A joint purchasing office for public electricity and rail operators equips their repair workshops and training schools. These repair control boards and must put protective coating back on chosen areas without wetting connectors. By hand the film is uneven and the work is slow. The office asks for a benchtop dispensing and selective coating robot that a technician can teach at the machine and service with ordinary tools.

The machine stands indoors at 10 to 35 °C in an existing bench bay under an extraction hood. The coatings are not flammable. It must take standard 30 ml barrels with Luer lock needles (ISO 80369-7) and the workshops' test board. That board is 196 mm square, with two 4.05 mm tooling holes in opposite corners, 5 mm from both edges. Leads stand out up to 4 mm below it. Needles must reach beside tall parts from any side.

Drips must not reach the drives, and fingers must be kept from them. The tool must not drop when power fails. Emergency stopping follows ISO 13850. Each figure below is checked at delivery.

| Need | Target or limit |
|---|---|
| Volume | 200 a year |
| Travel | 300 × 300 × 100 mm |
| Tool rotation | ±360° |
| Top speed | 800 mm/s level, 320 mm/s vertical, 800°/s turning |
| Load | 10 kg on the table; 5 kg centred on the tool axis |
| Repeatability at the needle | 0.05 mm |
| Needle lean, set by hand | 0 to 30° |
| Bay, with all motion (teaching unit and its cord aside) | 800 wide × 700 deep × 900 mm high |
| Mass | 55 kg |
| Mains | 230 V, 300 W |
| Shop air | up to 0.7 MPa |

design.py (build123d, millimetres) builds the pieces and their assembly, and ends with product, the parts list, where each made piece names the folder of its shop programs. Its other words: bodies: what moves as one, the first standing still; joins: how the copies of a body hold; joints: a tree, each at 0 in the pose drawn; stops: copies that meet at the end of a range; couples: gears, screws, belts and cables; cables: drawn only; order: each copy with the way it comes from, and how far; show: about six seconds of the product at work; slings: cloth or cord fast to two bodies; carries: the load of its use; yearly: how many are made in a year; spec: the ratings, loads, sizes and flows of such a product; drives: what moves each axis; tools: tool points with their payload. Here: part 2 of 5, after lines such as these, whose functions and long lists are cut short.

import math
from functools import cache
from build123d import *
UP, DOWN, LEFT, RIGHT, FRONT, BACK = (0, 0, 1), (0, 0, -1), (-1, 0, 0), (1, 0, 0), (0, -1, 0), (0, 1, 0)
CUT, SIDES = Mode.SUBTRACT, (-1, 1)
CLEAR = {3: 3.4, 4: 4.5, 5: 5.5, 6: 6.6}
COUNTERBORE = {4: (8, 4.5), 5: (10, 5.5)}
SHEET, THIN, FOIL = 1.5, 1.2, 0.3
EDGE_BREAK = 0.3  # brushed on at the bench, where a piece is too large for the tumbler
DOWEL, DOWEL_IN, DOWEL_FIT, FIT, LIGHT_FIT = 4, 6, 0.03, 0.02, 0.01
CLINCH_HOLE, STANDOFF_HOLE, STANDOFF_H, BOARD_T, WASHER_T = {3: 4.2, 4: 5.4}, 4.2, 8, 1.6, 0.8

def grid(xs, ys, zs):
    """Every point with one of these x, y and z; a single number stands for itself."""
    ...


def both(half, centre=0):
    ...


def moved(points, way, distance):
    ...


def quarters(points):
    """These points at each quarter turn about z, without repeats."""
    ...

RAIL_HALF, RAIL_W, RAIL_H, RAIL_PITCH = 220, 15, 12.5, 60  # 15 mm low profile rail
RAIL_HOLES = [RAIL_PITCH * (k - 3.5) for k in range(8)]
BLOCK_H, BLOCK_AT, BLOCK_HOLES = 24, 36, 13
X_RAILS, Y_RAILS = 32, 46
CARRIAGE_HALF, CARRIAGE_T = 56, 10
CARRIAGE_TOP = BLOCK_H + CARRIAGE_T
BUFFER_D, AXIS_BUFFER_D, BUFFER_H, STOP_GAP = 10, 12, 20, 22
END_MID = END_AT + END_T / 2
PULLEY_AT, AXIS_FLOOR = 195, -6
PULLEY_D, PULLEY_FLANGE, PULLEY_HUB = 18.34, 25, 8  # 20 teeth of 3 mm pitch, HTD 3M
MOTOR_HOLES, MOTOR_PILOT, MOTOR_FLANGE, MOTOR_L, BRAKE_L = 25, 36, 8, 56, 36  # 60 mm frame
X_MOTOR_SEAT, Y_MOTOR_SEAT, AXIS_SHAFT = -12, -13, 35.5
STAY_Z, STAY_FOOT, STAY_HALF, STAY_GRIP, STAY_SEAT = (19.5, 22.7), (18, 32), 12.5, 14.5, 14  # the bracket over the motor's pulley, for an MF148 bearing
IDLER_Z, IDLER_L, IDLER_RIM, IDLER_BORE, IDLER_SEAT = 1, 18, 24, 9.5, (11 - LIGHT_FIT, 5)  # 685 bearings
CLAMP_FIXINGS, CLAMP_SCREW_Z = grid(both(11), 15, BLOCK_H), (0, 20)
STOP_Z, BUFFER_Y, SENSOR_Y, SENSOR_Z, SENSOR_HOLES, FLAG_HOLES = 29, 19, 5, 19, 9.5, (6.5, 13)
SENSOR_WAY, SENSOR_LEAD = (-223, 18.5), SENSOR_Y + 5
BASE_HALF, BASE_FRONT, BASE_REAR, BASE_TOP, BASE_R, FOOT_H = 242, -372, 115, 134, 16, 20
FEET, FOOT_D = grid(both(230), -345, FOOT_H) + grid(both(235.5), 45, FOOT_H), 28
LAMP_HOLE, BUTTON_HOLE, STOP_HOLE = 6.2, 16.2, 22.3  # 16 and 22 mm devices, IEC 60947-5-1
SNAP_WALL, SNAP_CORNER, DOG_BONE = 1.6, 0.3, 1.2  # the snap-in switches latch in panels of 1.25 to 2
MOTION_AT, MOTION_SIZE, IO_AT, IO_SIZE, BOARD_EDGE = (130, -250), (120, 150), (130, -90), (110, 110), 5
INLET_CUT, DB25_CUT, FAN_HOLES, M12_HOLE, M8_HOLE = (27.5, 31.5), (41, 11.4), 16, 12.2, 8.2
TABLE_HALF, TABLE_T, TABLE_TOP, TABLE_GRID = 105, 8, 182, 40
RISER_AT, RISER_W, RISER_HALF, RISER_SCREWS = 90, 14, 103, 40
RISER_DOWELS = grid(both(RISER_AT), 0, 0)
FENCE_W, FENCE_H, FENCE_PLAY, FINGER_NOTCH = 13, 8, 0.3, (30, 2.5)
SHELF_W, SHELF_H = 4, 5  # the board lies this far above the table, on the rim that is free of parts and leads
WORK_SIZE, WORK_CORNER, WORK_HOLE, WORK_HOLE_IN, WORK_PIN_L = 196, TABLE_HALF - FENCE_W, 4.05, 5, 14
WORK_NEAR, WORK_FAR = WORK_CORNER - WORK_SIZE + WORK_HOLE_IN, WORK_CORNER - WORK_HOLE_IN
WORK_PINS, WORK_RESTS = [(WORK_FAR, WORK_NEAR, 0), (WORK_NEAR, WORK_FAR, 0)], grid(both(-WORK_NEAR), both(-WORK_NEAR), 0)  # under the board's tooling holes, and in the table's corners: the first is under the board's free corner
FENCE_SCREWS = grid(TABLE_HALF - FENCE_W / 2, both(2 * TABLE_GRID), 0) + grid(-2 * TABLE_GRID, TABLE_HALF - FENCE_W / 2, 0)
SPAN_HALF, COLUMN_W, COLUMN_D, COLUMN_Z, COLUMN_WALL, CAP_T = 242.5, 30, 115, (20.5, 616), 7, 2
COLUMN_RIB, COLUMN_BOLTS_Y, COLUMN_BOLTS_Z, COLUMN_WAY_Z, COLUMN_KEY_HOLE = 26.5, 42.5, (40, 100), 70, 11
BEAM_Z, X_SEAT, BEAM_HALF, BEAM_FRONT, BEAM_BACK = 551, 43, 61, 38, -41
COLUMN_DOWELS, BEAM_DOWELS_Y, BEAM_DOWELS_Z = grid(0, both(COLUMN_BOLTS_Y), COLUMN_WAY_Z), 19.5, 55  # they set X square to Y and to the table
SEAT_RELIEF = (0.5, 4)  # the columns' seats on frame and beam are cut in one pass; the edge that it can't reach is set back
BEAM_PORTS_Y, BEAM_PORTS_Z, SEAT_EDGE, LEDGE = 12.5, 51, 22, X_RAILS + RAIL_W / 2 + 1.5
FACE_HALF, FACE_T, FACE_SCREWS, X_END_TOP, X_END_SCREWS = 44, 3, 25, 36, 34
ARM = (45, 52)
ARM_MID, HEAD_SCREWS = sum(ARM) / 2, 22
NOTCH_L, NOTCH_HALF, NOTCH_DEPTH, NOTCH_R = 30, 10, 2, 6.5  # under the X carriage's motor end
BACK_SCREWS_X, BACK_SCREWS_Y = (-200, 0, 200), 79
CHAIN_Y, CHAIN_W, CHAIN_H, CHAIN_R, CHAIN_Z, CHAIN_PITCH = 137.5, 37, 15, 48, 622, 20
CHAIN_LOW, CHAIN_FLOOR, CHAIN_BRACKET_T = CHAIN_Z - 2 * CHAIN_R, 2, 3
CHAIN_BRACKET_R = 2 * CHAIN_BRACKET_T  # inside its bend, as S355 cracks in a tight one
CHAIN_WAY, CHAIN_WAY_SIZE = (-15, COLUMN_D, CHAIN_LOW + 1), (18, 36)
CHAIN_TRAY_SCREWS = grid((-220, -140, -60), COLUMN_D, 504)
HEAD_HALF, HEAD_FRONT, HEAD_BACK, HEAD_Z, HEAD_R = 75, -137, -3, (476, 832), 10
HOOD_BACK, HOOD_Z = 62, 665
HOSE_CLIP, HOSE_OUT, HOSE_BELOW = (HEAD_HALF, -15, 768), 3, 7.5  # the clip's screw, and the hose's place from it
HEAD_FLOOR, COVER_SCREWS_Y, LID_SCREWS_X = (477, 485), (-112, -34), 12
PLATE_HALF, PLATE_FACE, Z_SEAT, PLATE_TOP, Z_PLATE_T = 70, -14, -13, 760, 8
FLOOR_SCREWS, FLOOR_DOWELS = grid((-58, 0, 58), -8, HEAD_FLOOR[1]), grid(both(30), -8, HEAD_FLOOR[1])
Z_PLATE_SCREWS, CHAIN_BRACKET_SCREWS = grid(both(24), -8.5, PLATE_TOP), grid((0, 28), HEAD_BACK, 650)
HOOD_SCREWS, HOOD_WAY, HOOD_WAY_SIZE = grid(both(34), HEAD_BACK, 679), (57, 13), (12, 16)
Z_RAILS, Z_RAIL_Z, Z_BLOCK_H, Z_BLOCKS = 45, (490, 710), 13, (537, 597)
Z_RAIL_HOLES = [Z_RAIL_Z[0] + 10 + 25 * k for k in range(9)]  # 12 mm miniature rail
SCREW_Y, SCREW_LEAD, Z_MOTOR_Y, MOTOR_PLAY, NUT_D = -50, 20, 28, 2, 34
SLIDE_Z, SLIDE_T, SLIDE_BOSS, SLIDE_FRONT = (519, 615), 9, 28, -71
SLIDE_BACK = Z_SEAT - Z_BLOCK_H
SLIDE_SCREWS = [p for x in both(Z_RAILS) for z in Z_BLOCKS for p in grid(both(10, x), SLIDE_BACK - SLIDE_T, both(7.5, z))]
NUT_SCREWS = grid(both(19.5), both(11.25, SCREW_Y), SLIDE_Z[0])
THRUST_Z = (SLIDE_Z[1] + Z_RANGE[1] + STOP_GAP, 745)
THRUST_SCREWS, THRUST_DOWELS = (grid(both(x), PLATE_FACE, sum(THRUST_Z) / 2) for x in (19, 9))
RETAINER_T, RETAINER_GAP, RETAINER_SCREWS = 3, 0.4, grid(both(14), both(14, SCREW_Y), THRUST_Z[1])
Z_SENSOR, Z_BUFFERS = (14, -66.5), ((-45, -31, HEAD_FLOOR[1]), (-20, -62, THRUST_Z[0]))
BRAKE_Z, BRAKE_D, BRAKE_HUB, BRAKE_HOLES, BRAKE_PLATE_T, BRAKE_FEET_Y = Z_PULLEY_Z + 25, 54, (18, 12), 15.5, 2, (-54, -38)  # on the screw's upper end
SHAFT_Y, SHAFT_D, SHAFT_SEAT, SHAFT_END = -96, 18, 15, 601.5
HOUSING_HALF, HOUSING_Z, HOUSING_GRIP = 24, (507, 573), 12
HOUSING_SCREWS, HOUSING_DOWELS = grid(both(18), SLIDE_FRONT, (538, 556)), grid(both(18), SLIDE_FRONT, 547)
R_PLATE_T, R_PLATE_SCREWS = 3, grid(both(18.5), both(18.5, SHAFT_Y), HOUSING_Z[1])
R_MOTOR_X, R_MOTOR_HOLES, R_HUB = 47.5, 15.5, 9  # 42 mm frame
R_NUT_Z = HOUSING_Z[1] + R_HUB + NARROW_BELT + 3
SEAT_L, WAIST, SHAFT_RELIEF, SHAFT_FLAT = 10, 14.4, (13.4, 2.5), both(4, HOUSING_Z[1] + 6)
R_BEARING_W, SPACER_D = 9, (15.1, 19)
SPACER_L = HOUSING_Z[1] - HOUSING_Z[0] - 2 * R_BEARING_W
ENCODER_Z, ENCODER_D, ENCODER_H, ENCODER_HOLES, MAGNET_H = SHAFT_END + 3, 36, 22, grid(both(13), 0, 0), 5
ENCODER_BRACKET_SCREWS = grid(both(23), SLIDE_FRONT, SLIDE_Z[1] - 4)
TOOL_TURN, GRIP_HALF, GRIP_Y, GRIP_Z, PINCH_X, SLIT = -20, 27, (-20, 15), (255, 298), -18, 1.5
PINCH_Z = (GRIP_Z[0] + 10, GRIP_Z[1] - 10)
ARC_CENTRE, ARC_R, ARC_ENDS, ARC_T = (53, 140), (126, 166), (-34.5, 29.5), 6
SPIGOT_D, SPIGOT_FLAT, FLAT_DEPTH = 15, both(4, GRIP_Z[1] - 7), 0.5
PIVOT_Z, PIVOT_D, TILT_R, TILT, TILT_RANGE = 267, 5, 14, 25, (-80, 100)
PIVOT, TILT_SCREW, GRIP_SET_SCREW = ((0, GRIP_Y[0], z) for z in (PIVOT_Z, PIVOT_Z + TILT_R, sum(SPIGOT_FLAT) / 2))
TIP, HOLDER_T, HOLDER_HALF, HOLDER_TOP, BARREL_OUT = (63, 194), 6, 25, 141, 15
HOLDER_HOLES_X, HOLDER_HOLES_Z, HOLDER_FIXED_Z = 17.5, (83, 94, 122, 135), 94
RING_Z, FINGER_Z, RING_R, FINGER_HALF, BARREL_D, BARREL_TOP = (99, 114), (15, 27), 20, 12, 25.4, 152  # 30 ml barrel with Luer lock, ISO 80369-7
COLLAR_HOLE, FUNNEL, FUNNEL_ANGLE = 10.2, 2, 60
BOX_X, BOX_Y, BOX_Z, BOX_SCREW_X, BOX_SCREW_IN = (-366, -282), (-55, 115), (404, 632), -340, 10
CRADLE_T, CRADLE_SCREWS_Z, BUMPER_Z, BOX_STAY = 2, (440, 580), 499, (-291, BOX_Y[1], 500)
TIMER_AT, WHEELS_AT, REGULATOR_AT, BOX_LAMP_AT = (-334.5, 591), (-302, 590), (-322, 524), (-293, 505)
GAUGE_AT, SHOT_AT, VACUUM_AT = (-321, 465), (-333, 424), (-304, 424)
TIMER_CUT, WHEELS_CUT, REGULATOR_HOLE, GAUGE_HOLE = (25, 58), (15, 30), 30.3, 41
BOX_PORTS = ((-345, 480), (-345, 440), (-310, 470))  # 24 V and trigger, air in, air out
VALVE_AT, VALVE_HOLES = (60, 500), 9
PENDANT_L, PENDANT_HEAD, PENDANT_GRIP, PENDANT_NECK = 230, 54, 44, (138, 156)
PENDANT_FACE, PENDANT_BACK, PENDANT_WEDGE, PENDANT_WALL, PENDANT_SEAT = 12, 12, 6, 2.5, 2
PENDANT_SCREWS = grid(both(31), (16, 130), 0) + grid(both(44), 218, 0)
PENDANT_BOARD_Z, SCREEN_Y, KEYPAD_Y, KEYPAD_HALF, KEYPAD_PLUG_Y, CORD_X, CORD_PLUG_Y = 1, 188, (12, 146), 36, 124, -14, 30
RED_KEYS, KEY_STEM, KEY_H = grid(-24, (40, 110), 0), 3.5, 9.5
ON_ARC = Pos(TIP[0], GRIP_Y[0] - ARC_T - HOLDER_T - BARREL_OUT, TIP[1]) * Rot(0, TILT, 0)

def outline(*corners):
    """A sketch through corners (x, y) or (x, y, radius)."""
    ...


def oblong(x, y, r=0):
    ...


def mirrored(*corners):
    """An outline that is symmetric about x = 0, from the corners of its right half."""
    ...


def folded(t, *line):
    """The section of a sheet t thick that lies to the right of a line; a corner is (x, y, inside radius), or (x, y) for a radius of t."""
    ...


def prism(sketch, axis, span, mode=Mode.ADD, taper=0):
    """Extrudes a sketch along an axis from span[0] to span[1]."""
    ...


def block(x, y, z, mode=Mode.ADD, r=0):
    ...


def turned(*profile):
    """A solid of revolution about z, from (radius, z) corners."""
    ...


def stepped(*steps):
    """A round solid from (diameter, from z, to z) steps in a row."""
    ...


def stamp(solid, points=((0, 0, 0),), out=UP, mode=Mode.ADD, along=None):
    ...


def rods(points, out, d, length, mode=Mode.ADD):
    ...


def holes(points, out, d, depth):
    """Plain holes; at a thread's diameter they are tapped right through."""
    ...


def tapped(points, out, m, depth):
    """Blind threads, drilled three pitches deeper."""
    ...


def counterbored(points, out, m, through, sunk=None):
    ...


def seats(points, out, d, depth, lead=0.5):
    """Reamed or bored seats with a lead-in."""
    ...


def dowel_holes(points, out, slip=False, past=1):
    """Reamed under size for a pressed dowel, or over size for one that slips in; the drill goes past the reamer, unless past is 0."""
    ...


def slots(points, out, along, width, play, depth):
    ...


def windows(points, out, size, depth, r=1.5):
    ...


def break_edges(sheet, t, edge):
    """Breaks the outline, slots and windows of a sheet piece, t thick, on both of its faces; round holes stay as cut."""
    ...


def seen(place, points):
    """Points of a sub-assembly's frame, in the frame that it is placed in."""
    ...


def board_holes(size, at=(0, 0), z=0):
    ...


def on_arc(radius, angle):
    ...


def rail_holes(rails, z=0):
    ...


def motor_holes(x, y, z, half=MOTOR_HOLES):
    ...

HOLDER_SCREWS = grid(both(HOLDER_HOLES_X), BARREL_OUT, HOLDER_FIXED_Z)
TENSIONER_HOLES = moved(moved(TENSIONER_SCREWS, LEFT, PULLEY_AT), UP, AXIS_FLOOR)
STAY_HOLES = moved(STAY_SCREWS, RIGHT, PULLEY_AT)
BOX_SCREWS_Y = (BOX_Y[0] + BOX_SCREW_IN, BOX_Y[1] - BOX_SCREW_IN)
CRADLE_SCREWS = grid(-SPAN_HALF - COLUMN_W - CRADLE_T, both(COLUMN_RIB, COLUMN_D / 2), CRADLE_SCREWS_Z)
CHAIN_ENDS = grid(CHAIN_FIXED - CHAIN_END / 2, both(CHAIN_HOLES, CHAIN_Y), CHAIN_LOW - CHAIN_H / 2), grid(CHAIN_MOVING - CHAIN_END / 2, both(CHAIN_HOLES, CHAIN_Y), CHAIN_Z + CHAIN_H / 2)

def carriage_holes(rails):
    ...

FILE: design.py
@cache
def make_table_plate():
    """An M4 grid at 40 mm takes the user's fixtures."""
    rows = [TABLE_GRID * k for k in range(-2, 3)]
    with BuildPart() as part:
        block(both(TABLE_HALF), both(TABLE_HALF), (-TABLE_T, 0), r=4)
        holes([p for p in grid(rows, rows, 0) if (abs(p[0]), abs(p[1])) != (2 * TABLE_GRID, RISER_SCREWS)] + quarters(FENCE_SCREWS), UP, 4, TABLE_T)
        counterbored(grid(both(RISER_AT), both(RISER_SCREWS), 0), UP, 5, TABLE_T)
        seats(moved(RISER_DOWELS, DOWN, TABLE_T), DOWN, DOWEL + FIT, TABLE_T, 0.3)
        seats(WORK_RESTS, UP, DOWEL - DOWEL_FIT, TABLE_T, 0.3)
        seats(quarters(WORK_PINS[:1]), UP, DOWEL + FIT, TABLE_T, 0.3)
        for k, along in enumerate(((1, -1, 0), (1, 1, 0))):  # the fixture's second pin goes into a slot that points to the first
            slots(quarters(WORK_PINS[1:])[k::2], UP, along, DOWEL + FIT, 0.5, TABLE_T)
    return part.part


@cache
def make_board_fixture():
    """A square whose shelf carries two edges of the board, and whose fence leads the board's tooling holes onto its two pins. It fits the table at each quarter turn."""
    edge, fence, shelf, pad = TABLE_HALF, WORK_CORNER + FENCE_PLAY, WORK_CORNER - SHELF_W, 6
    arm = [(shelf, WORK_NEAR + 2 * pad + 1, 3), (WORK_FAR - pad, WORK_NEAR + pad, 3), (WORK_FAR - pad, -edge, 1), (edge, -edge, 4)]
    with BuildPart() as part:
        prism(outline(*arm, (edge, edge, 4), *[(y, x, r) for x, y, r in arm[::-1]], (shelf, shelf, 4)), "z", (0, FENCE_H))
        block((-2 * edge, fence), (-2 * edge, fence), (SHELF_H, FENCE_H), CUT)
        holes(grid(fence, fence, FENCE_H), UP, 8, FENCE_H)  # room for a square corner
        block((0, 2 * edge), both(FINGER_NOTCH[0] / 2), (FINGER_NOTCH[1], FENCE_H), CUT)
        slots(grid(RISER_AT - 5, both(RISER_SCREWS), FENCE_H), UP, RIGHT, COUNTERBORE[5][0], 10, FENCE_H)  # at this turn and the opposite one, the table comes off with the fixture on it
        counterbored(moved(FENCE_SCREWS, UP, FENCE_H), UP, 4, FENCE_H)
        seats(moved(WORK_PINS, UP, SHELF_H), UP, DOWEL - DOWEL_FIT, SHELF_H, 0.3)
        holes(moved(WORK_RESTS[1:], UP, FENCE_H), UP, CLEAR[6], FENCE_H)  # room for the rests in the other corners
    return part.part


# Bridge
def column_plan():
    half = COLUMN_D / 2
    return outline((0, -half, 1), (COLUMN_W, -half, 5), (COLUMN_W, half, 5), (0, half, 1))


@cache
def column_section():
    """Three cells, of which the middle one is the cable duct; two screw ports, and two grooves in the inner face."""
    with BuildSketch() as section:
        add(column_plan())
        for y in (both(COLUMN_RIB - 4.5), *[sorted((s * (COLUMN_RIB + 4.5), s * (COLUMN_D / 2 - 3.5))) for s in SIDES]):
            add(oblong((COLUMN_WALL, COLUMN_W - 3), y, 2), mode=CUT)
        for y in both(COLUMN_RIB):
            add(oblong((-2, 4), both(3, y), 1), mode=CUT)
        with Locations(*[(COLUMN_W / 2, y) for y in both(COLUMN_RIB)]):
            Circle(3.3 / 2, mode=CUT)
    return section.sketch


@cache
def make_column(edge=EDGE_BREAK):
    bolts = grid(0, both(COLUMN_BOLTS_Y), COLUMN_BOLTS_Z) + grid(0, both(BEAM_PORTS_Y), both(BEAM_PORTS_Z, BEAM_Z))
    with BuildPart() as part:
        prism(column_section(), "z", COLUMN_Z)
        holes(bolts, LEFT, CLEAR[6], COLUMN_WALL)
        holes(moved(bolts, RIGHT, COLUMN_W), RIGHT, COLUMN_KEY_HOLE, 4)
        if edge:  # the sawn ends, except at the screw ports, and the mouths of the key holes
            ends = [e for f in part.faces().filter_by(Plane.XY) for wire in f.wires() if len(wire.edges()) > 1 for e in wire.edges()]
            chamfer(ends + [wire.edge() for wire in part.faces().sort_by(Axis.X)[-1].inner_wires()], edge)
        seats(COLUMN_DOWELS + grid(0, both(BEAM_DOWELS_Y), both(BEAM_DOWELS_Z, BEAM_Z)), LEFT, DOWEL + FIT, COLUMN_WALL + 2, 0.3)
        prism(oblong(both(20), both(41, BEAM_Z), 6), "x", (0, COLUMN_WALL), CUT)
        prism(oblong(both(12), both(28, COLUMN_WAY_Z + 6), 6), "x", (0, COLUMN_WALL), CUT)
        tapped(grid(COLUMN_W, both(COLUMN_RIB), CRADLE_SCREWS_Z), RIGHT, 4, 7.5)
        holes(grid(COLUMN_W / 2, both(COLUMN_RIB), COLUMN_Z[1]), UP, 4, 9)
    return part.part


@cache
def make_column_cap():
    with BuildPart() as part:
        prism(column_plan(), "z", (0, CAP_T))
        holes(grid(COLUMN_W / 2, both(COLUMN_RIB), CAP_T), UP, CLEAR[4], CAP_T)
    return part.part


BEAM_PORTS = [(y, X_SEAT - at) for y in both(BEAM_PORTS_Z) for at in both(BEAM_PORTS_Y, COLUMN_D / 2)]


@cache
def beam_section(stock=0):
    """A closed box behind an open channel for the rails; stock lies on the rail seats."""
    lip = ARM[1] + 1
    with BuildSketch() as section:
        add(mirrored((SEAT_EDGE, AXIS_FLOOR, 1), (SEAT_EDGE, stock), (LEDGE, stock), (LEDGE, 3), (BEAM_HALF - 4, 3, 2), (BEAM_HALF - 4, BEAM_FRONT - 4, 1), (lip, BEAM_FRONT - 4, 0.5),
                     (lip, BEAM_FRONT, 1), (BEAM_HALF, BEAM_FRONT, 1.5), (BEAM_HALF, BEAM_BACK, 1.5)))
        add(oblong((X_RAILS + RAIL_W / 2 - stock, LEDGE), (0, 3)))
        add(mirrored((BEAM_HALF - 4, X_MOTOR_SEAT, 2), (BEAM_HALF - 4, -21, 2), (45, -21, 3), (45, BEAM_BACK + 3, 2)), mode=CUT)
        with Locations(*BEAM_PORTS):
            Circle(2.5, mode=CUT)
    return section.sketch


@cache
def make_beam():
    with BuildPart() as part:
        prism(beam_section(), "x", both(SPAN_HALF))
        holes(rail_holes(X_RAILS) + grid(both(END_MID), both(X_END_SCREWS), 0) + motor_holes(PULLEY_AT, 0, 0) + moved(TENSIONER_HOLES + STAY_HOLES, DOWN, AXIS_FLOOR), UP, 4, -X_MOTOR_SEAT)
        holes(grid(*SENSOR_WAY, 0), UP, 5.5, -X_MOTOR_SEAT)
        seats(grid(PULLEY_AT, 0, X_MOTOR_SEAT), DOWN, MOTOR_PILOT, AXIS_FLOOR - X_MOTOR_SEAT)
        block((95, 232), both(42), (BEAM_BACK, BEAM_BACK + 4), CUT, r=8)
        for s in SIDES:
            holes([(SPAN_HALF * s, y, z) for y, z in BEAM_PORTS], (s, 0, 0), 6, 15)
            dowel_holes(grid(SPAN_HALF * s, both(BEAM_DOWELS_Z), X_SEAT - COLUMN_D / 2 - BEAM_DOWELS_Y), (s, 0, 0), past=0)
            block(both(SEAT_RELIEF[0], SPAN_HALF * s), both(BEAM_HALF), (BEAM_BACK, BEAM_BACK + SEAT_RELIEF[1]), CUT)
            tapped(grid(BACK_SCREWS_X, BEAM_HALF * s, X_SEAT - BACK_SCREWS_Y), (0, s, 0), 3, 6)
    return part.part


@cache
def make_beam_front_cover(edge=EDGE_BREAK):
    with BuildPart() as part:
        block(both(SPAN_HALF - 0.5), both(FACE_HALF), (0, FACE_T), r=1)
        holes(grid(both(END_MID), both(FACE_SCREWS), FACE_T), UP, CLEAR[3], FACE_T)
        break_edges(part, FACE_T, edge)
    return part.part


@cache
def make_beam_rear_cover(edge=EDGE_BREAK):
    """Covers the X motor and the head's cables"""
    low, high = both(BEAM_HALF + THIN, BEAM_Z)
    with BuildPart() as part:
        prism(folded(THIN, (BACK_SCREWS_Y - 7, high), (COLUMN_D, high), (COLUMN_D, low), (BACK_SCREWS_Y - 7, low)), "x", both(SPAN_HALF - 0.5))
        holes(grid(BACK_SCREWS_X, BACK_SCREWS_Y, high), UP, CLEAR[3], high - low)
        holes(CHAIN_TRAY_SCREWS, BACK, CLINCH_HOLE[4], THIN)
        slots([CHAIN_WAY], BACK, RIGHT, *CHAIN_WAY_SIZE, THIN)
        break_edges(part, THIN, edge)
    return part.part


@cache
def make_chain_tray():
    """The chain's lower run lies on it"""
    shelf, rim = CHAIN_LOW - CHAIN_H / 2, CHAIN_Y + CHAIN_W / 2 + 4
    with BuildPart() as part:
        prism(folded(SHEET, (COLUMN_D, shelf - 22), (COLUMN_D, shelf), (rim, shelf), (rim, shelf + 10)), "x", (-240, -50))
        holes(CHAIN_TRAY_SCREWS, FRONT, CLEAR[4], SHEET)
        holes(CHAIN_ENDS[0], UP, CLEAR[3], SHEET)
    return part.part


@cache
def make_chain_bracket():
    """Reaches from the head over the beam to the chain's moving end"""
    under = CHAIN_Z + CHAIN_H / 2
    with BuildPart() as part:
        prism(folded(CHAIN_BRACKET_T, (CHAIN_Y + CHAIN_W / 2, under), (HEAD_BACK, under, CHAIN_BRACKET_R), (HEAD_BACK, under + 29)), "x", (-10, 38))
        holes(CHAIN_BRACKET_SCREWS, FRONT, CLEAR[4], CHAIN_BRACKET_T)
        holes(CHAIN_ENDS[1], DOWN, CLEAR[3], CHAIN_BRACKET_T)
    return part.part


# Head
@cache
def make_x_carriage():
    """Its two arms reach through the beam's slots. At the end of the travel its notch passes over the motor's shaft and the bearing on it"""
    top = X_SEAT - HEAD_BACK
    with BuildPart() as part:
        block(both(CARRIAGE_HALF), both(ARM[1]), (BLOCK_H, CARRIAGE_TOP))
        for s in SIDES:
            for x in (both(BLOCK_AT - 7), (BLOCK_AT + 7, CARRIAGE_HALF), (-CARRIAGE_HALF, -BLOCK_AT - 7)):
                block(x, sorted((ARM[0] * s, ARM[1] * s)), (CARRIAGE_TOP, top))
        block(both(NOTCH_L, CARRIAGE_HALF), both(NOTCH_HALF), (BLOCK_H, BLOCK_H + NOTCH_DEPTH), CUT, r=NOTCH_R)
        carriage_holes(X_RAILS)
        tapped(grid(both(HEAD_SCREWS), both(ARM_MID), top), UP, 4, 11)
        dowel_holes(grid(0, both(ARM_MID), top), UP)
    return part.part


@cache
def make_head_plate():
    """The backbone of the head; the left rail lies against the raised middle. Cables pass over its shoulders"""
    low, thick, step = HEAD_FLOOR[1], HEAD_BACK - PLATE_FACE, Z_RAILS - 6
    with BuildPart() as part:
        prism(mirrored((PLATE_HALF, low), (PLATE_HALF, 720, 4), (34, 720, 8), (34, PLATE_TOP)), "y", (PLATE_FACE, HEAD_BACK))
        for x in ((-80, -step), (step - 1, 80)):
            block(x, (PLATE_FACE, Z_SEAT), (low, PLATE_TOP), CUT)
        holes(grid(both(Z_RAILS), HEAD_BACK, Z_RAIL_HOLES), BACK, 3, thick)
        holes(CHAIN_BRACKET_SCREWS + HOOD_SCREWS, BACK, 4, thick)
        holes([(x, HEAD_BACK, BEAM_Z + y) for x, y, _ in CLAMP_FIXINGS], BACK, 8.5, thick)  # with Z raised, a key reaches the belt clamp's screws
        counterbored(grid(both(HEAD_SCREWS), PLATE_FACE, both(ARM_MID, BEAM_Z)), FRONT, 4, thick)
        counterbored(moved(THRUST_SCREWS, BACK, thick), BACK, 5, thick)
        dowel_holes(grid(0, HEAD_BACK, both(ARM_MID, BEAM_Z)), BACK, slip=True)
        dowel_holes(THRUST_DOWELS, FRONT)
        dowel_holes(FLOOR_DOWELS, DOWN)
        tapped(FLOOR_SCREWS, DOWN, 4, 8)
        tapped(Z_PLATE_SCREWS, UP, 4, 9.5)
    return part.part


@cache
def make_head_floor():
    half, (low, top) = HEAD_HALF - THIN, HEAD_FLOOR
    with BuildPart() as part:
        prism(mirrored((half, HEAD_FRONT + THIN + 0.3, HEAD_R), (half, HEAD_BACK + 1, 1)), "z", HEAD_FLOOR)
        counterbored(moved(FLOOR_SCREWS, DOWN, top - low), DOWN, 4, top - low)
        seats(FLOOR_DOWELS, UP, DOWEL + FIT, top - low, 0.3)
        holes(grid(0, SHAFT_Y, top), UP, SHAFT_D + 1, top - low)
        seats(grid(0, SHAFT_Y, top), UP, 24, 4)
        holes(grid(0, SCREW_Y, top), UP, 13, 6.5)
        seats(grid(0, SCREW_Y, top), UP, 16 - LIGHT_FIT, 5)
        holes(Z_BUFFERS[:1], UP, 4, top - low)
        for s in SIDES:
            tapped(grid(half * s, COVER_SCREWS_Y, (low + top) / 2), (s, 0, 0), 3, 6)
    return part.part


@cache
def make_z_motor_plate():
    """Holds the Z motor in the hood behind the head; the motor slides on it to tension the belt"""
    top = PLATE_TOP + Z_PLATE_T
    with BuildPart() as part:
        block(both(34), (PLATE_FACE - 2, HOOD_BACK - THIN), (PLATE_TOP, top), r=3)
        holes(grid(0, Z_MOTOR_Y, top), UP, MOTOR_PILOT + MOTOR_PLAY + 0.5, Z_PLATE_T)
        slots(motor_holes(0, Z_MOTOR_Y, top), UP, BACK, CLEAR[4], MOTOR_PLAY, Z_PLATE_T)
        holes(Z_PLATE_SCREWS, DOWN, CLEAR[4], Z_PLATE_T)
        tapped(grid(both(LID_SCREWS_X), HOOD_BACK - THIN, top - Z_PLATE_T / 2), BACK, 3, 6)
    return part.part


@cache
def make_z_bearing_block():
    """Holds the ball screw's pair of 7000 bearings"""
    low, top = THRUST_Z[0], THRUST_Z[1] - RETAINER_GAP
    with BuildPart() as part:
        block(both(SLIDE_BOSS), (SLIDE_FRONT - 1, PLATE_FACE), (low, top), r=2)
        holes(grid(0, SCREW_Y, top), UP, 22, top - low)
        seats(grid(0, SCREW_Y, top), UP, 26, 16 - RETAINER_GAP)
        tapped(moved(RETAINER_SCREWS, DOWN, RETAINER_GAP), UP, 3, 6)
        tapped(THRUST_SCREWS, BACK, 5, 12)
        dowel_holes(THRUST_DOWELS, BACK, slip=True)
        tapped(grid(both(SENSOR_HOLES, Z_SENSOR[0]), Z_SENSOR[1], low), DOWN, 3, 6)
        tapped(Z_BUFFERS[1:], DOWN, 4, 7.5)
        for s in SIDES:
            tapped(grid(SLIDE_BOSS * s, BRAKE_FEET_Y, sum(THRUST_Z) / 2), (s, 0, 0), 4, 7)
    return part.part


@cache
def make_bearing_retainer():
    with BuildPart() as part:
        block(both(20), both(20, SCREW_Y), (THRUST_Z[1], THRUST_Z[1] + RETAINER_T), r=4)
        holes(grid(0, SCREW_Y, THRUST_Z[1]), DOWN, 22, RETAINER_T)
        holes(RETAINER_SCREWS, DOWN, CLEAR[3], RETAINER_T)
    return part.part


@cache
def make_brake_bracket():
    """Stands over the screw's pulley and holds the brake, so that the closed brake doesn't need the Z belt"""
    t, half, low = BRAKE_PLATE_T, SLIDE_BOSS + BRAKE_PLATE_T, THRUST_Z[0] + 3
    with BuildPart() as part:
        prism(folded(t, (-half, low), (-half, BRAKE_Z), (half, BRAKE_Z), (half, low)), "y", both(BRAKE_D / 2, SCREW_Y))
        holes(grid(0, SCREW_Y, BRAKE_Z), UP, BRAKE_HUB[0] + 2, t)
        holes(motor_holes(0, SCREW_Y, BRAKE_Z, BRAKE_HOLES), UP, CLEAR[3], t)
        for s in SIDES:
            holes(grid(half * s, BRAKE_FEET_Y, sum(THRUST_Z) / 2), (s, 0, 0), CLEAR[4], t)
    return part.part


@cache
def make_z_slide():
    """Runs on four blocks and takes the ball nut from below, with room for it to line up with the screw"""
    low, top = SLIDE_Z
    with BuildPart() as part:
        block(both(Z_RAILS + 15), (SLIDE_BACK - SLIDE_T, SLIDE_BACK), SLIDE_Z)
        block(both(SLIDE_BOSS), (SLIDE_FRONT, SLIDE_BACK), SLIDE_Z)
        holes(SLIDE_SCREWS, FRONT, CLEAR[3], SLIDE_T)
        holes(grid(0, SCREW_Y, top), UP, 20, top - low)
        seats(grid(0, SCREW_Y, low), DOWN, NUT_D + 0.5, 37)
        tapped(NUT_SCREWS, DOWN, 5, 11.5)
        tapped(HOUSING_SCREWS, FRONT, 4, 10)
        dowel_holes(HOUSING_DOWELS, FRONT)
        tapped(ENCODER_BRACKET_SCREWS, FRONT, 3, 6)
        tapped(grid([Z_SENSOR[0] - x for x in FLAG_HOLES], Z_SENSOR[1], top), UP, 3, 6)
    return part.part


@cache
def make_r_housing():
    (low, top), front = HOUSING_Z, SHAFT_Y - HOUSING_HALF
    with BuildPart() as part:
        block(both(HOUSING_HALF), (front, SLIDE_FRONT), HOUSING_Z, r=2)
        holes(grid(0, SHAFT_Y, top), UP, 25, top - low)
        seats(grid(0, SHAFT_Y, top), UP, 32 - LIGHT_FIT, R_BEARING_W)
        seats(grid(0, SHAFT_Y, low), DOWN, 32 - LIGHT_FIT, R_BEARING_W)
        counterbored([(x, front, z) for x, _, z in HOUSING_SCREWS], FRONT, 4, SLIDE_FRONT - front, SLIDE_FRONT - front - HOUSING_GRIP)
        dowel_holes(HOUSING_DOWELS, BACK, slip=True)
        tapped(R_PLATE_SCREWS, UP, 3, 6)
    return part.part


@cache
def make_r_motor_plate():
    """The motor slides in it to tension the belt"""
    low = HOUSING_Z[1]
    with BuildPart() as part:
        block((-HOUSING_HALF, R_MOTOR_X + 22), both(HOUSING_HALF, SHAFT_Y), (low, low + R_PLATE_T), r=3)
        holes(grid(0, SHAFT_Y, low), DOWN, 29, R_PLATE_T)
        holes(R_PLATE_SCREWS, DOWN, CLEAR[3], R_PLATE_T)
        slots(motor_holes(R_MOTOR_X, SHAFT_Y, low, R_MOTOR_HOLES), DOWN, RIGHT, CLEAR[3], MOTOR_PLAY, R_PLATE_T)
        slots(grid(R_MOTOR_X, SHAFT_Y, low), DOWN, RIGHT, 22.6, MOTOR_PLAY, R_PLATE_T)
    return part.part


@cache
def make_tool_shaft():
    """Two 6002 bearings slide onto seats ground to g5, and an M15 x 1 locknut clamps them. A shoulder and a flat place the tool's clamp, another flat takes the pulley's set screw."""
    r, seat, thread, spigot = SHAFT_D / 2, (SHAFT_SEAT - LIGHT_FIT) / 2, SHAFT_SEAT / 2, (SPIGOT_D - FIT) / 2
    (low, top), (end, shoulder), neck, run_out = HOUSING_Z, GRIP_Z, SHAFT_RELIEF[0] / 2, R_NUT_Z - SHAFT_RELIEF[1]
    with BuildPart() as part:
        add(turned((0, end), (spigot - 1, end), (spigot, end + 1), (spigot, shoulder), (r - 0.5, shoulder), (r, shoulder + 0.5), (r, low), (seat, low), (seat, low + SEAT_L), (WAIST / 2, low + SEAT_L + 1),
                   (WAIST / 2, top - SEAT_L - 1), (seat, top - SEAT_L), (seat, run_out), (neck, run_out), (neck, R_NUT_Z), (thread, R_NUT_Z), (thread, SHAFT_END - 0.8), (thread - 0.8, SHAFT_END), (0, SHAFT_END)))
        for d, span in ((SHAFT_SEAT, SHAFT_FLAT), (SPIGOT_D, SPIGOT_FLAT)):
            block(both(r), (-r, FLAT_DEPTH - d / 2), span, CUT)
        tapped(grid(0, 0, SHAFT_END), UP, 4, 7.5)
    return part.part


@cache
def make_shaft_spacer():
    """Takes the locknut's force from inner ring to inner ring. It is ground to its housing's shoulders, so that the bearings just lose their play"""
    with BuildPart() as part:
        add(make_ring(*SPACER_D, SPACER_L))
    return part.part


@cache
def make_encoder_bracket():
    """Holds the R encoder over the magnet on the shaft's end"""
    with BuildPart() as part:
        prism(folded(SHEET, (SHAFT_Y - ENCODER_D / 2, ENCODER_Z), (SLIDE_FRONT - SHEET, ENCODER_Z), (SLIDE_FRONT - SHEET, SLIDE_Z[1] + 2)), "x", both(SLIDE_BOSS))
        holes(grid(0, SHAFT_Y, ENCODER_Z), UP, 16, SHEET)
        holes(seen(Pos(0, SHAFT_Y, ENCODER_Z), ENCODER_HOLES), UP, CLEAR[3], SHEET)
        holes(ENCODER_BRACKET_SCREWS, BACK, CLEAR[3], SHEET)
    return part.part


@cache
def make_hood_floor():
    """Keeps fingers from the Z belt; the head's cables rise through its slot"""
    with BuildPart() as part:
        prism(folded(THIN, (HOOD_BACK - THIN - 0.5, HOOD_Z), (HEAD_BACK, HOOD_Z), (HEAD_BACK, HOOD_Z + 21)), "x", both(HEAD_HALF - THIN - 0.5))
        holes(HOOD_SCREWS, FRONT, CLEAR[4], THIN)
        slots(grid(*HOOD_WAY, HOOD_Z), DOWN, RIGHT, *HOOD_WAY_SIZE, THIN)
    return part.part


@cache
def make_head_cover(edge=EDGE_BREAK):
    with BuildPart() as part:
        prism(folded(THIN, (HEAD_HALF, HOOD_BACK), (HEAD_HALF, HEAD_FRONT, HEAD_R), (-HEAD_HALF, HEAD_FRONT, HEAD_R), (-HEAD_HALF, HOOD_BACK)), "z", HEAD_Z)
        low, top = HEAD_Z
        prism(outline((HEAD_FRONT, low), (HEAD_BACK, low, 2), (HEAD_BACK, HOOD_Z, 4), (HOOD_BACK, HOOD_Z, 2), (HOOD_BACK, top, 2 * THIN), (HEAD_FRONT, top)), "x", both(80), Mode.INTERSECT)
        holes(grid(HEAD_HALF, COVER_SCREWS_Y, sum(HEAD_FLOOR) / 2), RIGHT, CLEAR[3], 2 * HEAD_HALF)
        holes([HOSE_CLIP], RIGHT, CLINCH_HOLE[3], THIN)
        break_edges(part, THIN, edge)
    return part.part


@cache
def make_head_lid():
    """Welded into the cover and dressed flush."""
    half, top = HEAD_HALF - THIN, HEAD_Z[1]
    with BuildPart() as part:
        prism(folded(THIN, (HEAD_FRONT, top), (HOOD_BACK, top), (HOOD_BACK, HOOD_Z)), "x", both(half))
        prism(mirrored((half, HEAD_FRONT + THIN, HEAD_R), (half, HOOD_BACK + 1)), "z", HEAD_Z, Mode.INTERSECT)
        holes(grid(both(LID_SCREWS_X), HOOD_BACK, PLATE_TOP + Z_PLATE_T / 2), BACK, CLEAR[3], THIN)
    return part.part


# Tool
@cache
def make_shaft_clamp():
    with BuildPart() as part:
        block(both(GRIP_HALF), GRIP_Y, GRIP_Z, r=2)
        seats(grid(0, 0, GRIP_Z[1]), UP, SPIGOT_D, GRIP_Z[1] - GRIP_Z[0])
        counterbored(grid(PINCH_X, GRIP_Y[1], PINCH_Z), BACK, 5, GRIP_Y[1])
        tapped(grid(PINCH_X, 0, PINCH_Z), BACK, 5, 12)
        block((-GRIP_HALF, 0), both(SLIT / 2), GRIP_Z, CUT)
        tapped([PIVOT, TILT_SCREW], FRONT, 4, 8.5)
        holes([GRIP_SET_SCREW], FRONT, 4, -GRIP_Y[0])
    return part.part


def arc_band(radii, angles, r=0):
    """A sketch between two radii and two angles about the arc's centre."""
    with BuildSketch() as band:
        with BuildLine():
            for radius in radii:
                ThreePointArc(*[on_arc(radius, a) for a in (angles[0], sum(angles) / 2, angles[1])])
            for angle in angles:
                Line(*[on_arc(radius, angle) for radius in radii])
        make_face()
        if r:
            fillet(band.vertices(), r)
    return band.sketch


@cache
def make_arc_bracket():
    """Turns on a shoulder screw; a second screw clamps it through the half-circle slot."""
    span = (GRIP_Y[0] - ARC_T, GRIP_Y[0])
    with BuildSketch() as slot:
        with BuildLine() as line:
            CenterArc((0, PIVOT_Z), TILT_R, 90 + TILT_RANGE[0], TILT_RANGE[1] - TILT_RANGE[0])
        SlotArc(line.edge(), CLEAR[4])
    with BuildPart() as part:
        prism(arc_band(ARC_R, ARC_ENDS, 2), "y", span)
        prism(slot.sketch, "y", span, CUT)
        seats(moved([PIVOT], FRONT, ARC_T), FRONT, PIVOT_D, ARC_T, 0.3)
        holes(seen(ON_ARC, moved(HOLDER_SCREWS, BACK, HOLDER_T)), FRONT, 4, ARC_T)
    return part.part


@cache
def make_syringe_holder():
    """z runs up the barrel from the needle's tip. A ring with a thumb screw holds the barrel; a funnel leads its Luer collar into the finger."""
    back, r = BARREL_OUT + HOLDER_T, COLLAR_HOLE / 2
    with BuildPart() as part:
        prism(mirrored((FINGER_HALF, FINGER_Z[0]), (FINGER_HALF, FINGER_Z[1]), (HOLDER_HALF, 70, 20), (HOLDER_HALF, HOLDER_TOP, 3)), "y", (BARREL_OUT, back))
        prism(mirrored((RING_R, back), (RING_R, -RING_R - 2, 14)), "z", RING_Z)
        prism(mirrored((FINGER_HALF, back), (FINGER_HALF, 2 - FINGER_HALF, 8)), "z", FINGER_Z)
        holes(grid(0, 0, RING_Z[1]), UP, 26, RING_Z[1] - RING_Z[0])
        stamp(turned((0, FINGER_Z[1]), (r + FUNNEL, FINGER_Z[1]), (r, FINGER_Z[1] - FUNNEL * math.tan(math.radians(FUNNEL_ANGLE))), (r, FINGER_Z[0]), (0, FINGER_Z[0])), mode=CUT)
        holes(grid(0, -RING_R - 2, sum(RING_Z) / 2), FRONT, 5, 12)
        holes(grid(both(HOLDER_HOLES_X), BARREL_OUT, HOLDER_HOLES_Z), FRONT, CLEAR[4], HOLDER_T)
    return part.part


# Dispenser
@cache
def make_dispenser_cradle():
    t, column, outer, floor, front = CRADLE_T, -SPAN_HALF - COLUMN_W, BOX_X[0] - 3, BOX_Z[0] - CRADLE_T, BOX_Y[0] - 3.5
    with BuildPart() as part:
        prism(folded(t, (column, 612), (column, floor), (outer, floor), (outer, 505)), "y", (front + 2 * t + 1, BOX_Y[1] - t - 1))
        prism(folded(t, (column - t, BOX_Y[1] - 10), (column - t, BOX_Y[1]), (BOX_STAY[0] - 6, BOX_Y[1])), "z", both(12, BOX_STAY[2]))  # stays the dispenser's back
        holes([BOX_STAY], FRONT, CLEAR[3] + 0.4, t)
        prism(folded(t, (outer + 12, front), (outer, front), (outer, front + 10)), "z", (floor + 13, 485))
        prism(folded(t, (column + 11, front), (column - t, front), (column - t, front + 10)), "z", (floor + 6, 612))
        prism(folded(t, (front + 10, floor), (front, floor), (front, floor + 10)), "x", (outer + 6, column - 6))
        holes(CRADLE_SCREWS, LEFT, CLEAR[4], t)
        holes([(outer, y, z) for _, y, z in CRADLE_SCREWS if z < 500], LEFT, 9, t)  # for the key
        holes(grid(BOX_SCREW_X, BOX_SCREWS_Y, floor), DOWN, CLEAR[3], t)
    return part.part


@cache
def make_dispenser_chassis(edge=EDGE_BREAK):
    (left, right), (front, rear), low, top = BOX_X, BOX_Y, BOX_Z[0] + THIN, BOX_Z[1] - THIN
    with BuildPart() as part:
        prism(folded(THIN, (left + THIN + 0.3, rear), (right, rear), (right, front), (left + THIN + 0.3, front)), "z", (low + 0.3, top - 0.3))
        prism(oblong((left + THIN + 0.3, right + 10), (low + 0.3, top - 0.3), 4), "y", (front, rear), Mode.INTERSECT)
        for z in ((low, low + 4), (top - 4, top)):
            block(both(14, BOX_SCREW_X), BOX_Y, z, CUT)
        prism(folded(THIN, (front + 17, low), (front, low), (front, top), (front + 17, top)), "x", both(12, BOX_SCREW_X))
        prism(folded(THIN, (rear - 17, top), (rear, top), (rear, low), (rear - 17, low)), "x", both(12, BOX_SCREW_X))
        holes(grid(BOX_SCREW_X, BOX_SCREWS_Y, top), UP, CLINCH_HOLE[3], top - low)
        for (x, z), d in ((REGULATOR_AT, REGULATOR_HOLE), (GAUGE_AT, GAUGE_HOLE), (BOX_LAMP_AT, LAMP_HOLE), (SHOT_AT, BUTTON_HOLE), (VACUUM_AT, M12_HOLE)):
            holes(grid(x, front, z), FRONT, d, THIN)
        for (x, z), size in ((TIMER_AT, TIMER_CUT), (WHEELS_AT, WHEELS_CUT)):
            windows(grid(x, front, z), FRONT, size, THIN, SNAP_CORNER)
        for (x, z), d in zip(BOX_PORTS, (M8_HOLE, M12_HOLE, M12_HOLE)):
            holes(grid(x, rear, z), BACK, d, THIN)
        holes([BOX_STAY], BACK, CLINCH_HOLE[3], THIN)
        holes(grid(right, VALVE_AT[0], both(VALVE_HOLES, VALVE_AT[1])), RIGHT, CLEAR[3], THIN)
        break_edges(part, THIN, edge)
    return part.part


@cache
def make_dispenser_cover(edge=EDGE_BREAK):
    (left, right), (low, top) = BOX_X, BOX_Z
    with BuildPart() as part:
        prism(folded(THIN, (right, low), (left, low, 4), (left, top, 4), (right, top)), "y", BOX_Y)
        holes(grid(BOX_SCREW_X, BOX_SCREWS_Y, top), UP, CLEAR[3], top - low)
        break_edges(part, THIN, edge)
    return part.part


# Pendant
def pendant_plan(inset=0):
    grip, head = PENDANT_GRIP - inset, PENDANT_HEAD - inset
    return mirrored((grip, inset, 22 - inset), (grip, PENDANT_NECK[0] + inset / 4, 20 + inset), (head, PENDANT_NECK[1] + inset / 4, 20 - inset), (head, PENDANT_L - inset, 12 - inset))


def keypad_plan(grow=0):
    return mirrored((KEYPAD_HALF + grow, KEYPAD_Y[0] - grow, 18), (KEYPAD_HALF + grow, KEYPAD_Y[1] + grow, 2))


def pendant_depth(y):
    return PENDANT_BACK + y * math.tan(math.radians(PENDANT_WEDGE))

@cache
def make_pendant_front():
    wall, top = PENDANT_WALL, PENDANT_FACE
    with BuildPart() as part:
        prism(pendant_plan(), "z", (0, top))
        fillet(part.edges().group_by(Axis.Z)[-1], 4)
        prism(pendant_plan(wall), "z", (0, top - wall), CUT)
        prism(pendant_plan(1.2), "z", (0, 1.7), CUT)
        rods(moved(PENDANT_SCREWS, UP, PENDANT_BOARD_Z + BOARD_T), UP, 7, top - wall - PENDANT_BOARD_Z - BOARD_T)
        holes(moved(PENDANT_SCREWS, UP, PENDANT_BOARD_Z + BOARD_T), DOWN, 2.3, 7.2)
        prism(keypad_plan(0.4), "z", (top - 0.6, top), CUT)
        windows(grid(0, SCREEN_Y, top), UP, (78, 50), wall, 2)
        windows(grid(0, KEYPAD_Y[1] - 8, top), UP, (24, 4), wall)  # for the keypad's tail
        holes(moved(RED_KEYS, UP, top), UP, 8, wall)
        holes(grid(CORD_X, 0, 0), FRONT, 8, wall)
    return part.part


@cache
def make_pendant_back():
    """Its wedge tips the face toward the operator when it lies on the bench"""
    wall = PENDANT_WALL
    wedge = lambda up: outline((-5, 5), (-5, up - pendant_depth(-5)), (240, up - pendant_depth(240)), (240, 5))
    with BuildPart() as room:
        prism(pendant_plan(wall), "z", (-50, 2))
        prism(wedge(wall), "x", both(60), Mode.INTERSECT)
    with BuildPart() as part:
        prism(pendant_plan(), "z", (-50, 0))
        prism(wedge(0), "x", both(60), Mode.INTERSECT)
        fillet(max(part.faces(), key=lambda f: -f.normal_at().Z).edges(), 4)
        prism(pendant_plan(1.5), "z", (0, 1.4))
        add(room.part, mode=CUT)
        for x, y, _ in PENDANT_SCREWS:
            rods([(x, y, PENDANT_BOARD_Z)], DOWN, 10, PENDANT_BOARD_Z + pendant_depth(y) - 1.5)
        stamp(stepped((6.4, -50, -PENDANT_SEAT), (3.3, -PENDANT_SEAT, 0)), moved(PENDANT_SCREWS, UP, PENDANT_BOARD_Z), UP, CUT)
        holes(grid(CORD_X, 0, 0), FRONT, 8, wall)
    return part.part


# Boards
def bare_board(size):
    block(both(size[0] / 2), both(size[1] / 2), (0, BOARD_T), r=2)
    holes(board_holes(size), DOWN, 3.2, BOARD_T)


@cache
def make_motion_board():
    with BuildPart() as part:
        bare_board(MOTION_SIZE)
    return part.part


@cache
def make_io_board():
    with BuildPart() as part:
        bare_board(IO_SIZE)
    return part.part


PENDANT_BOARD = ((37, 10, 5), (37, 150, 3), (49, 165, 3), (49, 223, 5))


@cache
def make_pendant_board():
    with BuildPart() as part:
        prism(mirrored(*PENDANT_BOARD), "z", (0, BOARD_T))
        holes(PENDANT_SCREWS, DOWN, 3.2, BOARD_T)
    return part.part


# Standard parts and bought units, to their catalogue sizes
def hexagon(flats, z, mode=Mode.ADD):
    with BuildSketch() as section:
        RegularPolygon(flats / 2, 6, major_radius=False, rotation=30)
    prism(section.sketch, "z", z, mode)


def shank(m, length):
    return (0, -length), (0.39 * m, -length), (m / 2, 0.12 * m - length), (m / 2, 0)


@cache
def make_cap_screw(m, length):
    head, key = {3: (5.5, 2.5), 4: (7, 3), 5: (8.5, 4), 6: (10, 5)}[m]
    with BuildPart() as part:
        add(turned(*shank(m, length), (head / 2, 0), (head / 2, 0.9 * m), (0.45 * head, m), (0, m)))
        hexagon(key, (0.45 * m, m), CUT)
    return part.part


@cache
def make_button_screw(m, length):
    head, high, key = {3: (5.7, 1.65, 2), 4: (7.6, 2.2, 2.5)}[m]
    with BuildPart() as part:
        add(turned(*shank(m, length), (head / 2, 0), (head / 2, 0.15 * high), (0.455 * head, 0.4 * high), (0.23 * head, high), (0, high)))
        hexagon(key, (0.35 * high, high), CUT)
    return part.part


@cache
def make_jack_screw():
    with BuildPart() as part:
        add(turned(*shank(4, 20), (0, 0)))
        hexagon(7, (0, 2.8))
    return part.part


@cache
def make_set_screw(m, length):
    with BuildPart() as part:
        add(turned(*shank(m, length), (0, 0)))
        hexagon(m / 2, (-1.9, 0), CUT)
    return part.part


@cache
def make_tapping_screw(length):
    with BuildPart() as part:
        add(turned((0, -length), (0.3, -length), (1.45, 2.3 - length), (1.45, 0), (2.75, 0), (2.75, 1.4), (1.8, 2.4), (0, 2.4)))
    return part.part


@cache
def make_ring(bore, outside, length):
    with BuildPart() as part:
        add(turned((bore / 2, 0), (outside / 2, 0), (outside / 2, length), (bore / 2, length)))
    return part.part


@cache
def make_nut(m, flats, high):
    with BuildPart() as part:
        hexagon(flats, (0, high))
        holes([(0, 0, high)], UP, m, high)
    return part.part


@cache
def make_nylon_nut(m):
    flats, high = {3: (5.5, 4), 4: (7, 5)}[m]
    with BuildPart() as part:
        hexagon(flats, (0, 0.8 * m))
        rods([(0, 0, 0)], UP, flats - 0.4, high)
        holes([(0, 0, high)], UP, m, high)
    return part.part


@cache
def make_locknut(m, outside, high):
    with BuildPart() as part:
        add(make_ring(m, outside, high))
        with PolarLocations(outside / 2, 4):
            Box(3, 4, 2 * high, mode=CUT)
    return part.part


@cache
def make_clinch_nut(m):
    body, high = {3: (6.3, 1.5), 4: (7.9, 2)}[m]
    with BuildPart() as part:
        add(stepped((CLINCH_HOLE[m], -0.9, 0), (body, 0, high)))
        holes([(0, 0, high)], UP, m, 4)
    return part.part


@cache
def make_pin(d, length):
    with BuildPart() as part:
        add(turned((0, 0), (d / 2 - 0.4, 0), (d / 2, 0.4), (d / 2, length - 0.4), (d / 2 - 0.4, length), (0, length)))
    return part.part


@cache
def make_diamond_pin(length=2 * DOWEL_IN, root=DOWEL_IN):
    """The part that stands out touches only across x, the line to the round dowel."""
    with BuildPart() as part:
        add(make_pin(DOWEL, length))
        for s in SIDES:
            prism(outline((0.5 * s, 2), (1.5 * s, 0), (0.5 * s, -2), (3 * s, -2), (3 * s, 2)), "z", (root, length), CUT)
    return part.part


@cache
def make_shoulder_screw():
    """z = 0 is the face that its shoulder seats on; the head stands 0.1 clear of the bracket."""
    r, head = PIVOT_D / 2 - FIT, ARC_T + 0.1
    with BuildPart() as part:
        add(turned(*shank(4, 7), (r, 0), (r, head), (4.5, head), (4.5, head + 3.6), (4.1, head + 4), (0, head + 4)))
        hexagon(2.5, (head + 1.8, head + 4), CUT)
    return part.part


@cache
def make_hex_stud(flats, high):
    """The encoder's magnet in its carrier, on an M4 stud."""
    with BuildPart() as part:
        add(turned(*shank(4, 6), (0, 0)))
        hexagon(flats, (0, high))
    return part.part


@cache
def make_flanged_ring():
    """The outer ring of an MF148 bearing."""
    with BuildPart() as part:
        add(stepped((STAY_SEAT, 0, 3.2), (15.6, 3.2, 4)))
        holes([(0, 0, 4)], UP, 11.2, 4)
    return part.part


@cache
def make_round(*steps):
    with BuildPart() as part:
        add(stepped(*steps))
    return part.part


@cache
def make_e_clip():
    with BuildPart() as part:
        add(make_ring(4, 9, 0.7))
        block((0, 5), both(1.7), (0, 0.7), CUT)
    return part.part


@cache
def make_foot():
    with BuildPart() as part:
        add(turned((0, -FOOT_H), (11, -FOOT_H, 2), (FOOT_D / 2, 0), (3, 0), (3, 10), (0, 10)))
    return part.part


@cache
def make_buffer(d=BUFFER_D):
    with BuildPart() as part:
        add(turned((0, -6), (2, -6), (2, 0), (d / 2, 0), (d / 2, BUFFER_H, 2), (0, BUFFER_H)))
    return part.part


@cache
def make_grommet(width, play):
    """For a slot in a sheet that lies under z = 0."""
    with BuildPart() as part:
        for grow, z, mode in ((0, (-THIN, 0), Mode.ADD), (4, (0, 1.5), Mode.ADD), (4, (-THIN - 1.5, -THIN), Mode.ADD), (-3, (-THIN - 1.5, 1.5), CUT)):
            with BuildSketch() as slot:
                SlotCenterToCenter(play, width + grow)
            prism(slot.sketch, "z", z, mode)
    return part.part


@cache
def make_wiper():
    """The rim stands 0.2 over its seat and the lip 0.5 under the shaft."""
    lip, rim = (SHAFT_D - 0.5) / 2, 12.1
    with BuildPart() as part:
        add(turned((9.6, 0), (rim, 0), (rim, 4), (10.2, 4), (10.2, 1.6), (lip, 1.6), (lip, 1)))
    return part.part


def rail_section(w, h, play=0):
    half, groove = w / 2 + play, h * 0.68
    return mirrored((half, -play), (half, groove - 1.5), (half - 1.2, groove - 0.5), (half - 1.2, groove + 0.5), (half, groove + 1.5), (half, h + play))


@cache
def make_rail_15():
    with BuildPart() as part:
        prism(rail_section(RAIL_W, RAIL_H), "x", both(RAIL_HALF))
        stamp(stepped((4.5, 0, RAIL_H - 5.3), (7.5, RAIL_H - 5.3, RAIL_H)), grid(RAIL_HOLES, 0, 0), mode=CUT)
    return part.part


@cache
def make_block_15():
    with BuildPart() as part:
        block(both(12), both(17), (4.5, BLOCK_H))
        block(both(20), both(16.5), (4.5, BLOCK_H - 1))
        prism(rail_section(RAIL_W, RAIL_H, 0.03), "x", both(20), CUT)
        holes(grid(0, both(BLOCK_HOLES), BLOCK_H), UP, 4, 6)
    return part.part


@cache
def make_rail_12():
    low, top = Z_RAIL_Z
    with BuildPart() as part:
        prism(rail_section(12, 8), "x", (low, top))
        stamp(stepped((3.5, 0, 3.5), (6, 3.5, 8)), grid(Z_RAIL_HOLES, 0, 0), mode=CUT)
    return part.part


@cache
def make_block_12():
    with BuildPart() as part:
        block(both(11), both(13.5), (3, Z_BLOCK_H))
        block(both(17.3), both(13), (3, Z_BLOCK_H - 0.5))
        prism(rail_section(12, 8, 0.03), "x", both(18), CUT)
        holes(grid(both(7.5), both(10), Z_BLOCK_H), UP, 3, 3.5)
    return part.part


@cache
def make_stator_60():
    """z = 0 is the mounting face; the corners are relieved for the screws."""
    with BuildPart() as part:
        block(both(30), both(30), (-MOTOR_L, 0), r=4)
        for x, y, _ in motor_holes(0, 0, 0):
            block(both(8, x * 1.12), both(8, y * 1.12), (-MOTOR_L, -MOTOR_FLANGE), CUT, r=4)
        rods([(0, 0, 0)], UP, MOTOR_PILOT - 0.04, 1.6)
        holes(motor_holes(0, 0, 0), UP, CLEAR[4], MOTOR_FLANGE)
        stamp(stepped((8.06, -52, -46.05), (36.4, -46.05, -11.95), (8.06, -11.95, 2)), mode=CUT)
    return part.part


@cache
def make_rotor(d, core, length, shaft=24):
    with BuildPart() as part:
        add(stepped((d, -length - 17, -length - 12), (core, -length - 12, -12), (d, -12, shaft)))
        block((d / 2 - 0.5, d), both(d), (4, 24), CUT)
    return part.part


@cache
def make_brake():
    """z = 0 is its mounting face; its disc sits on the hub on the screw's end."""
    with BuildPart() as part:
        add(stepped((BRAKE_D, 0, BRAKE_L)))
        holes([(0, 0, 0)], DOWN, BRAKE_HUB[0] + 0.2, 10)
        holes(motor_holes(0, 0, 0, BRAKE_HOLES), DOWN, 3, 5)
    return part.part


@cache
def make_brake_hub():
    with BuildPart() as part:
        add(make_ring(8, *BRAKE_HUB))
        holes([(BRAKE_HUB[0] / 2, 0, set_height(BRAKE_HUB[1]))], RIGHT, 4, BRAKE_HUB[0] / 2)
    return part.part


@cache
def make_stator_42():
    with BuildPart() as part:
        prism(mirrored((17, -21), (21, -17), (21, 17), (17, 21)), "z", (-48, 0))
        rods([(0, 0, 0)], UP, 22, 2)
        holes(motor_holes(0, 0, 0, R_MOTOR_HOLES), UP, 3, 4.5)
        stamp(stepped((5.06, -44, -38.05), (26.4, -38.05, -11.95), (5.06, -11.95, 2)), mode=CUT)
    return part.part


def tooth_gaps(teeth, d, z, length):
    with Locations((0, 0, z)):
        with PolarLocations(d / 2 - 0.1, teeth):
            Cylinder(d / teeth * 0.95, length, align=(Align.CENTER, Align.CENTER, Align.MIN), mode=CUT)


@cache
def make_idler():
    with BuildPart() as part:
        add(stepped((IDLER_RIM, 0, 1), (PULLEY_D, 1, IDLER_L - 1), (IDLER_RIM, IDLER_L - 1, IDLER_L)))
        tooth_gaps(20, PULLEY_D, 1, IDLER_L - 2)
        holes([(0, 0, IDLER_L)], UP, IDLER_BORE, IDLER_L)
        seats([(0, 0, IDLER_L)], UP, *IDLER_SEAT, 0.3)
        seats([(0, 0, 0)], DOWN, *IDLER_SEAT, 0.3)
    return part.part


@cache
def make_pulley(teeth, d, flange, width, bore, hub_d, hub, m):
    """A flanged toothed pulley whose set screw lies along x in the hub."""
    top = hub + width + 2
    with BuildPart() as part:
        add(stepped((min(hub_d, bore + 5), 0, 1), (hub_d, 1, hub), (flange, hub, hub + 1), (d, hub + 1, top), (flange, top, top + 1)))
        tooth_gaps(teeth, d, hub + 1, width + 1)
        holes([(0, 0, top + 1)], UP, bore, top + 1)
        holes([(hub_d / 2, 0, set_height(hub))], RIGHT, m, hub_d / 2)
    return part.part


def set_height(hub):
    return hub - 3.5
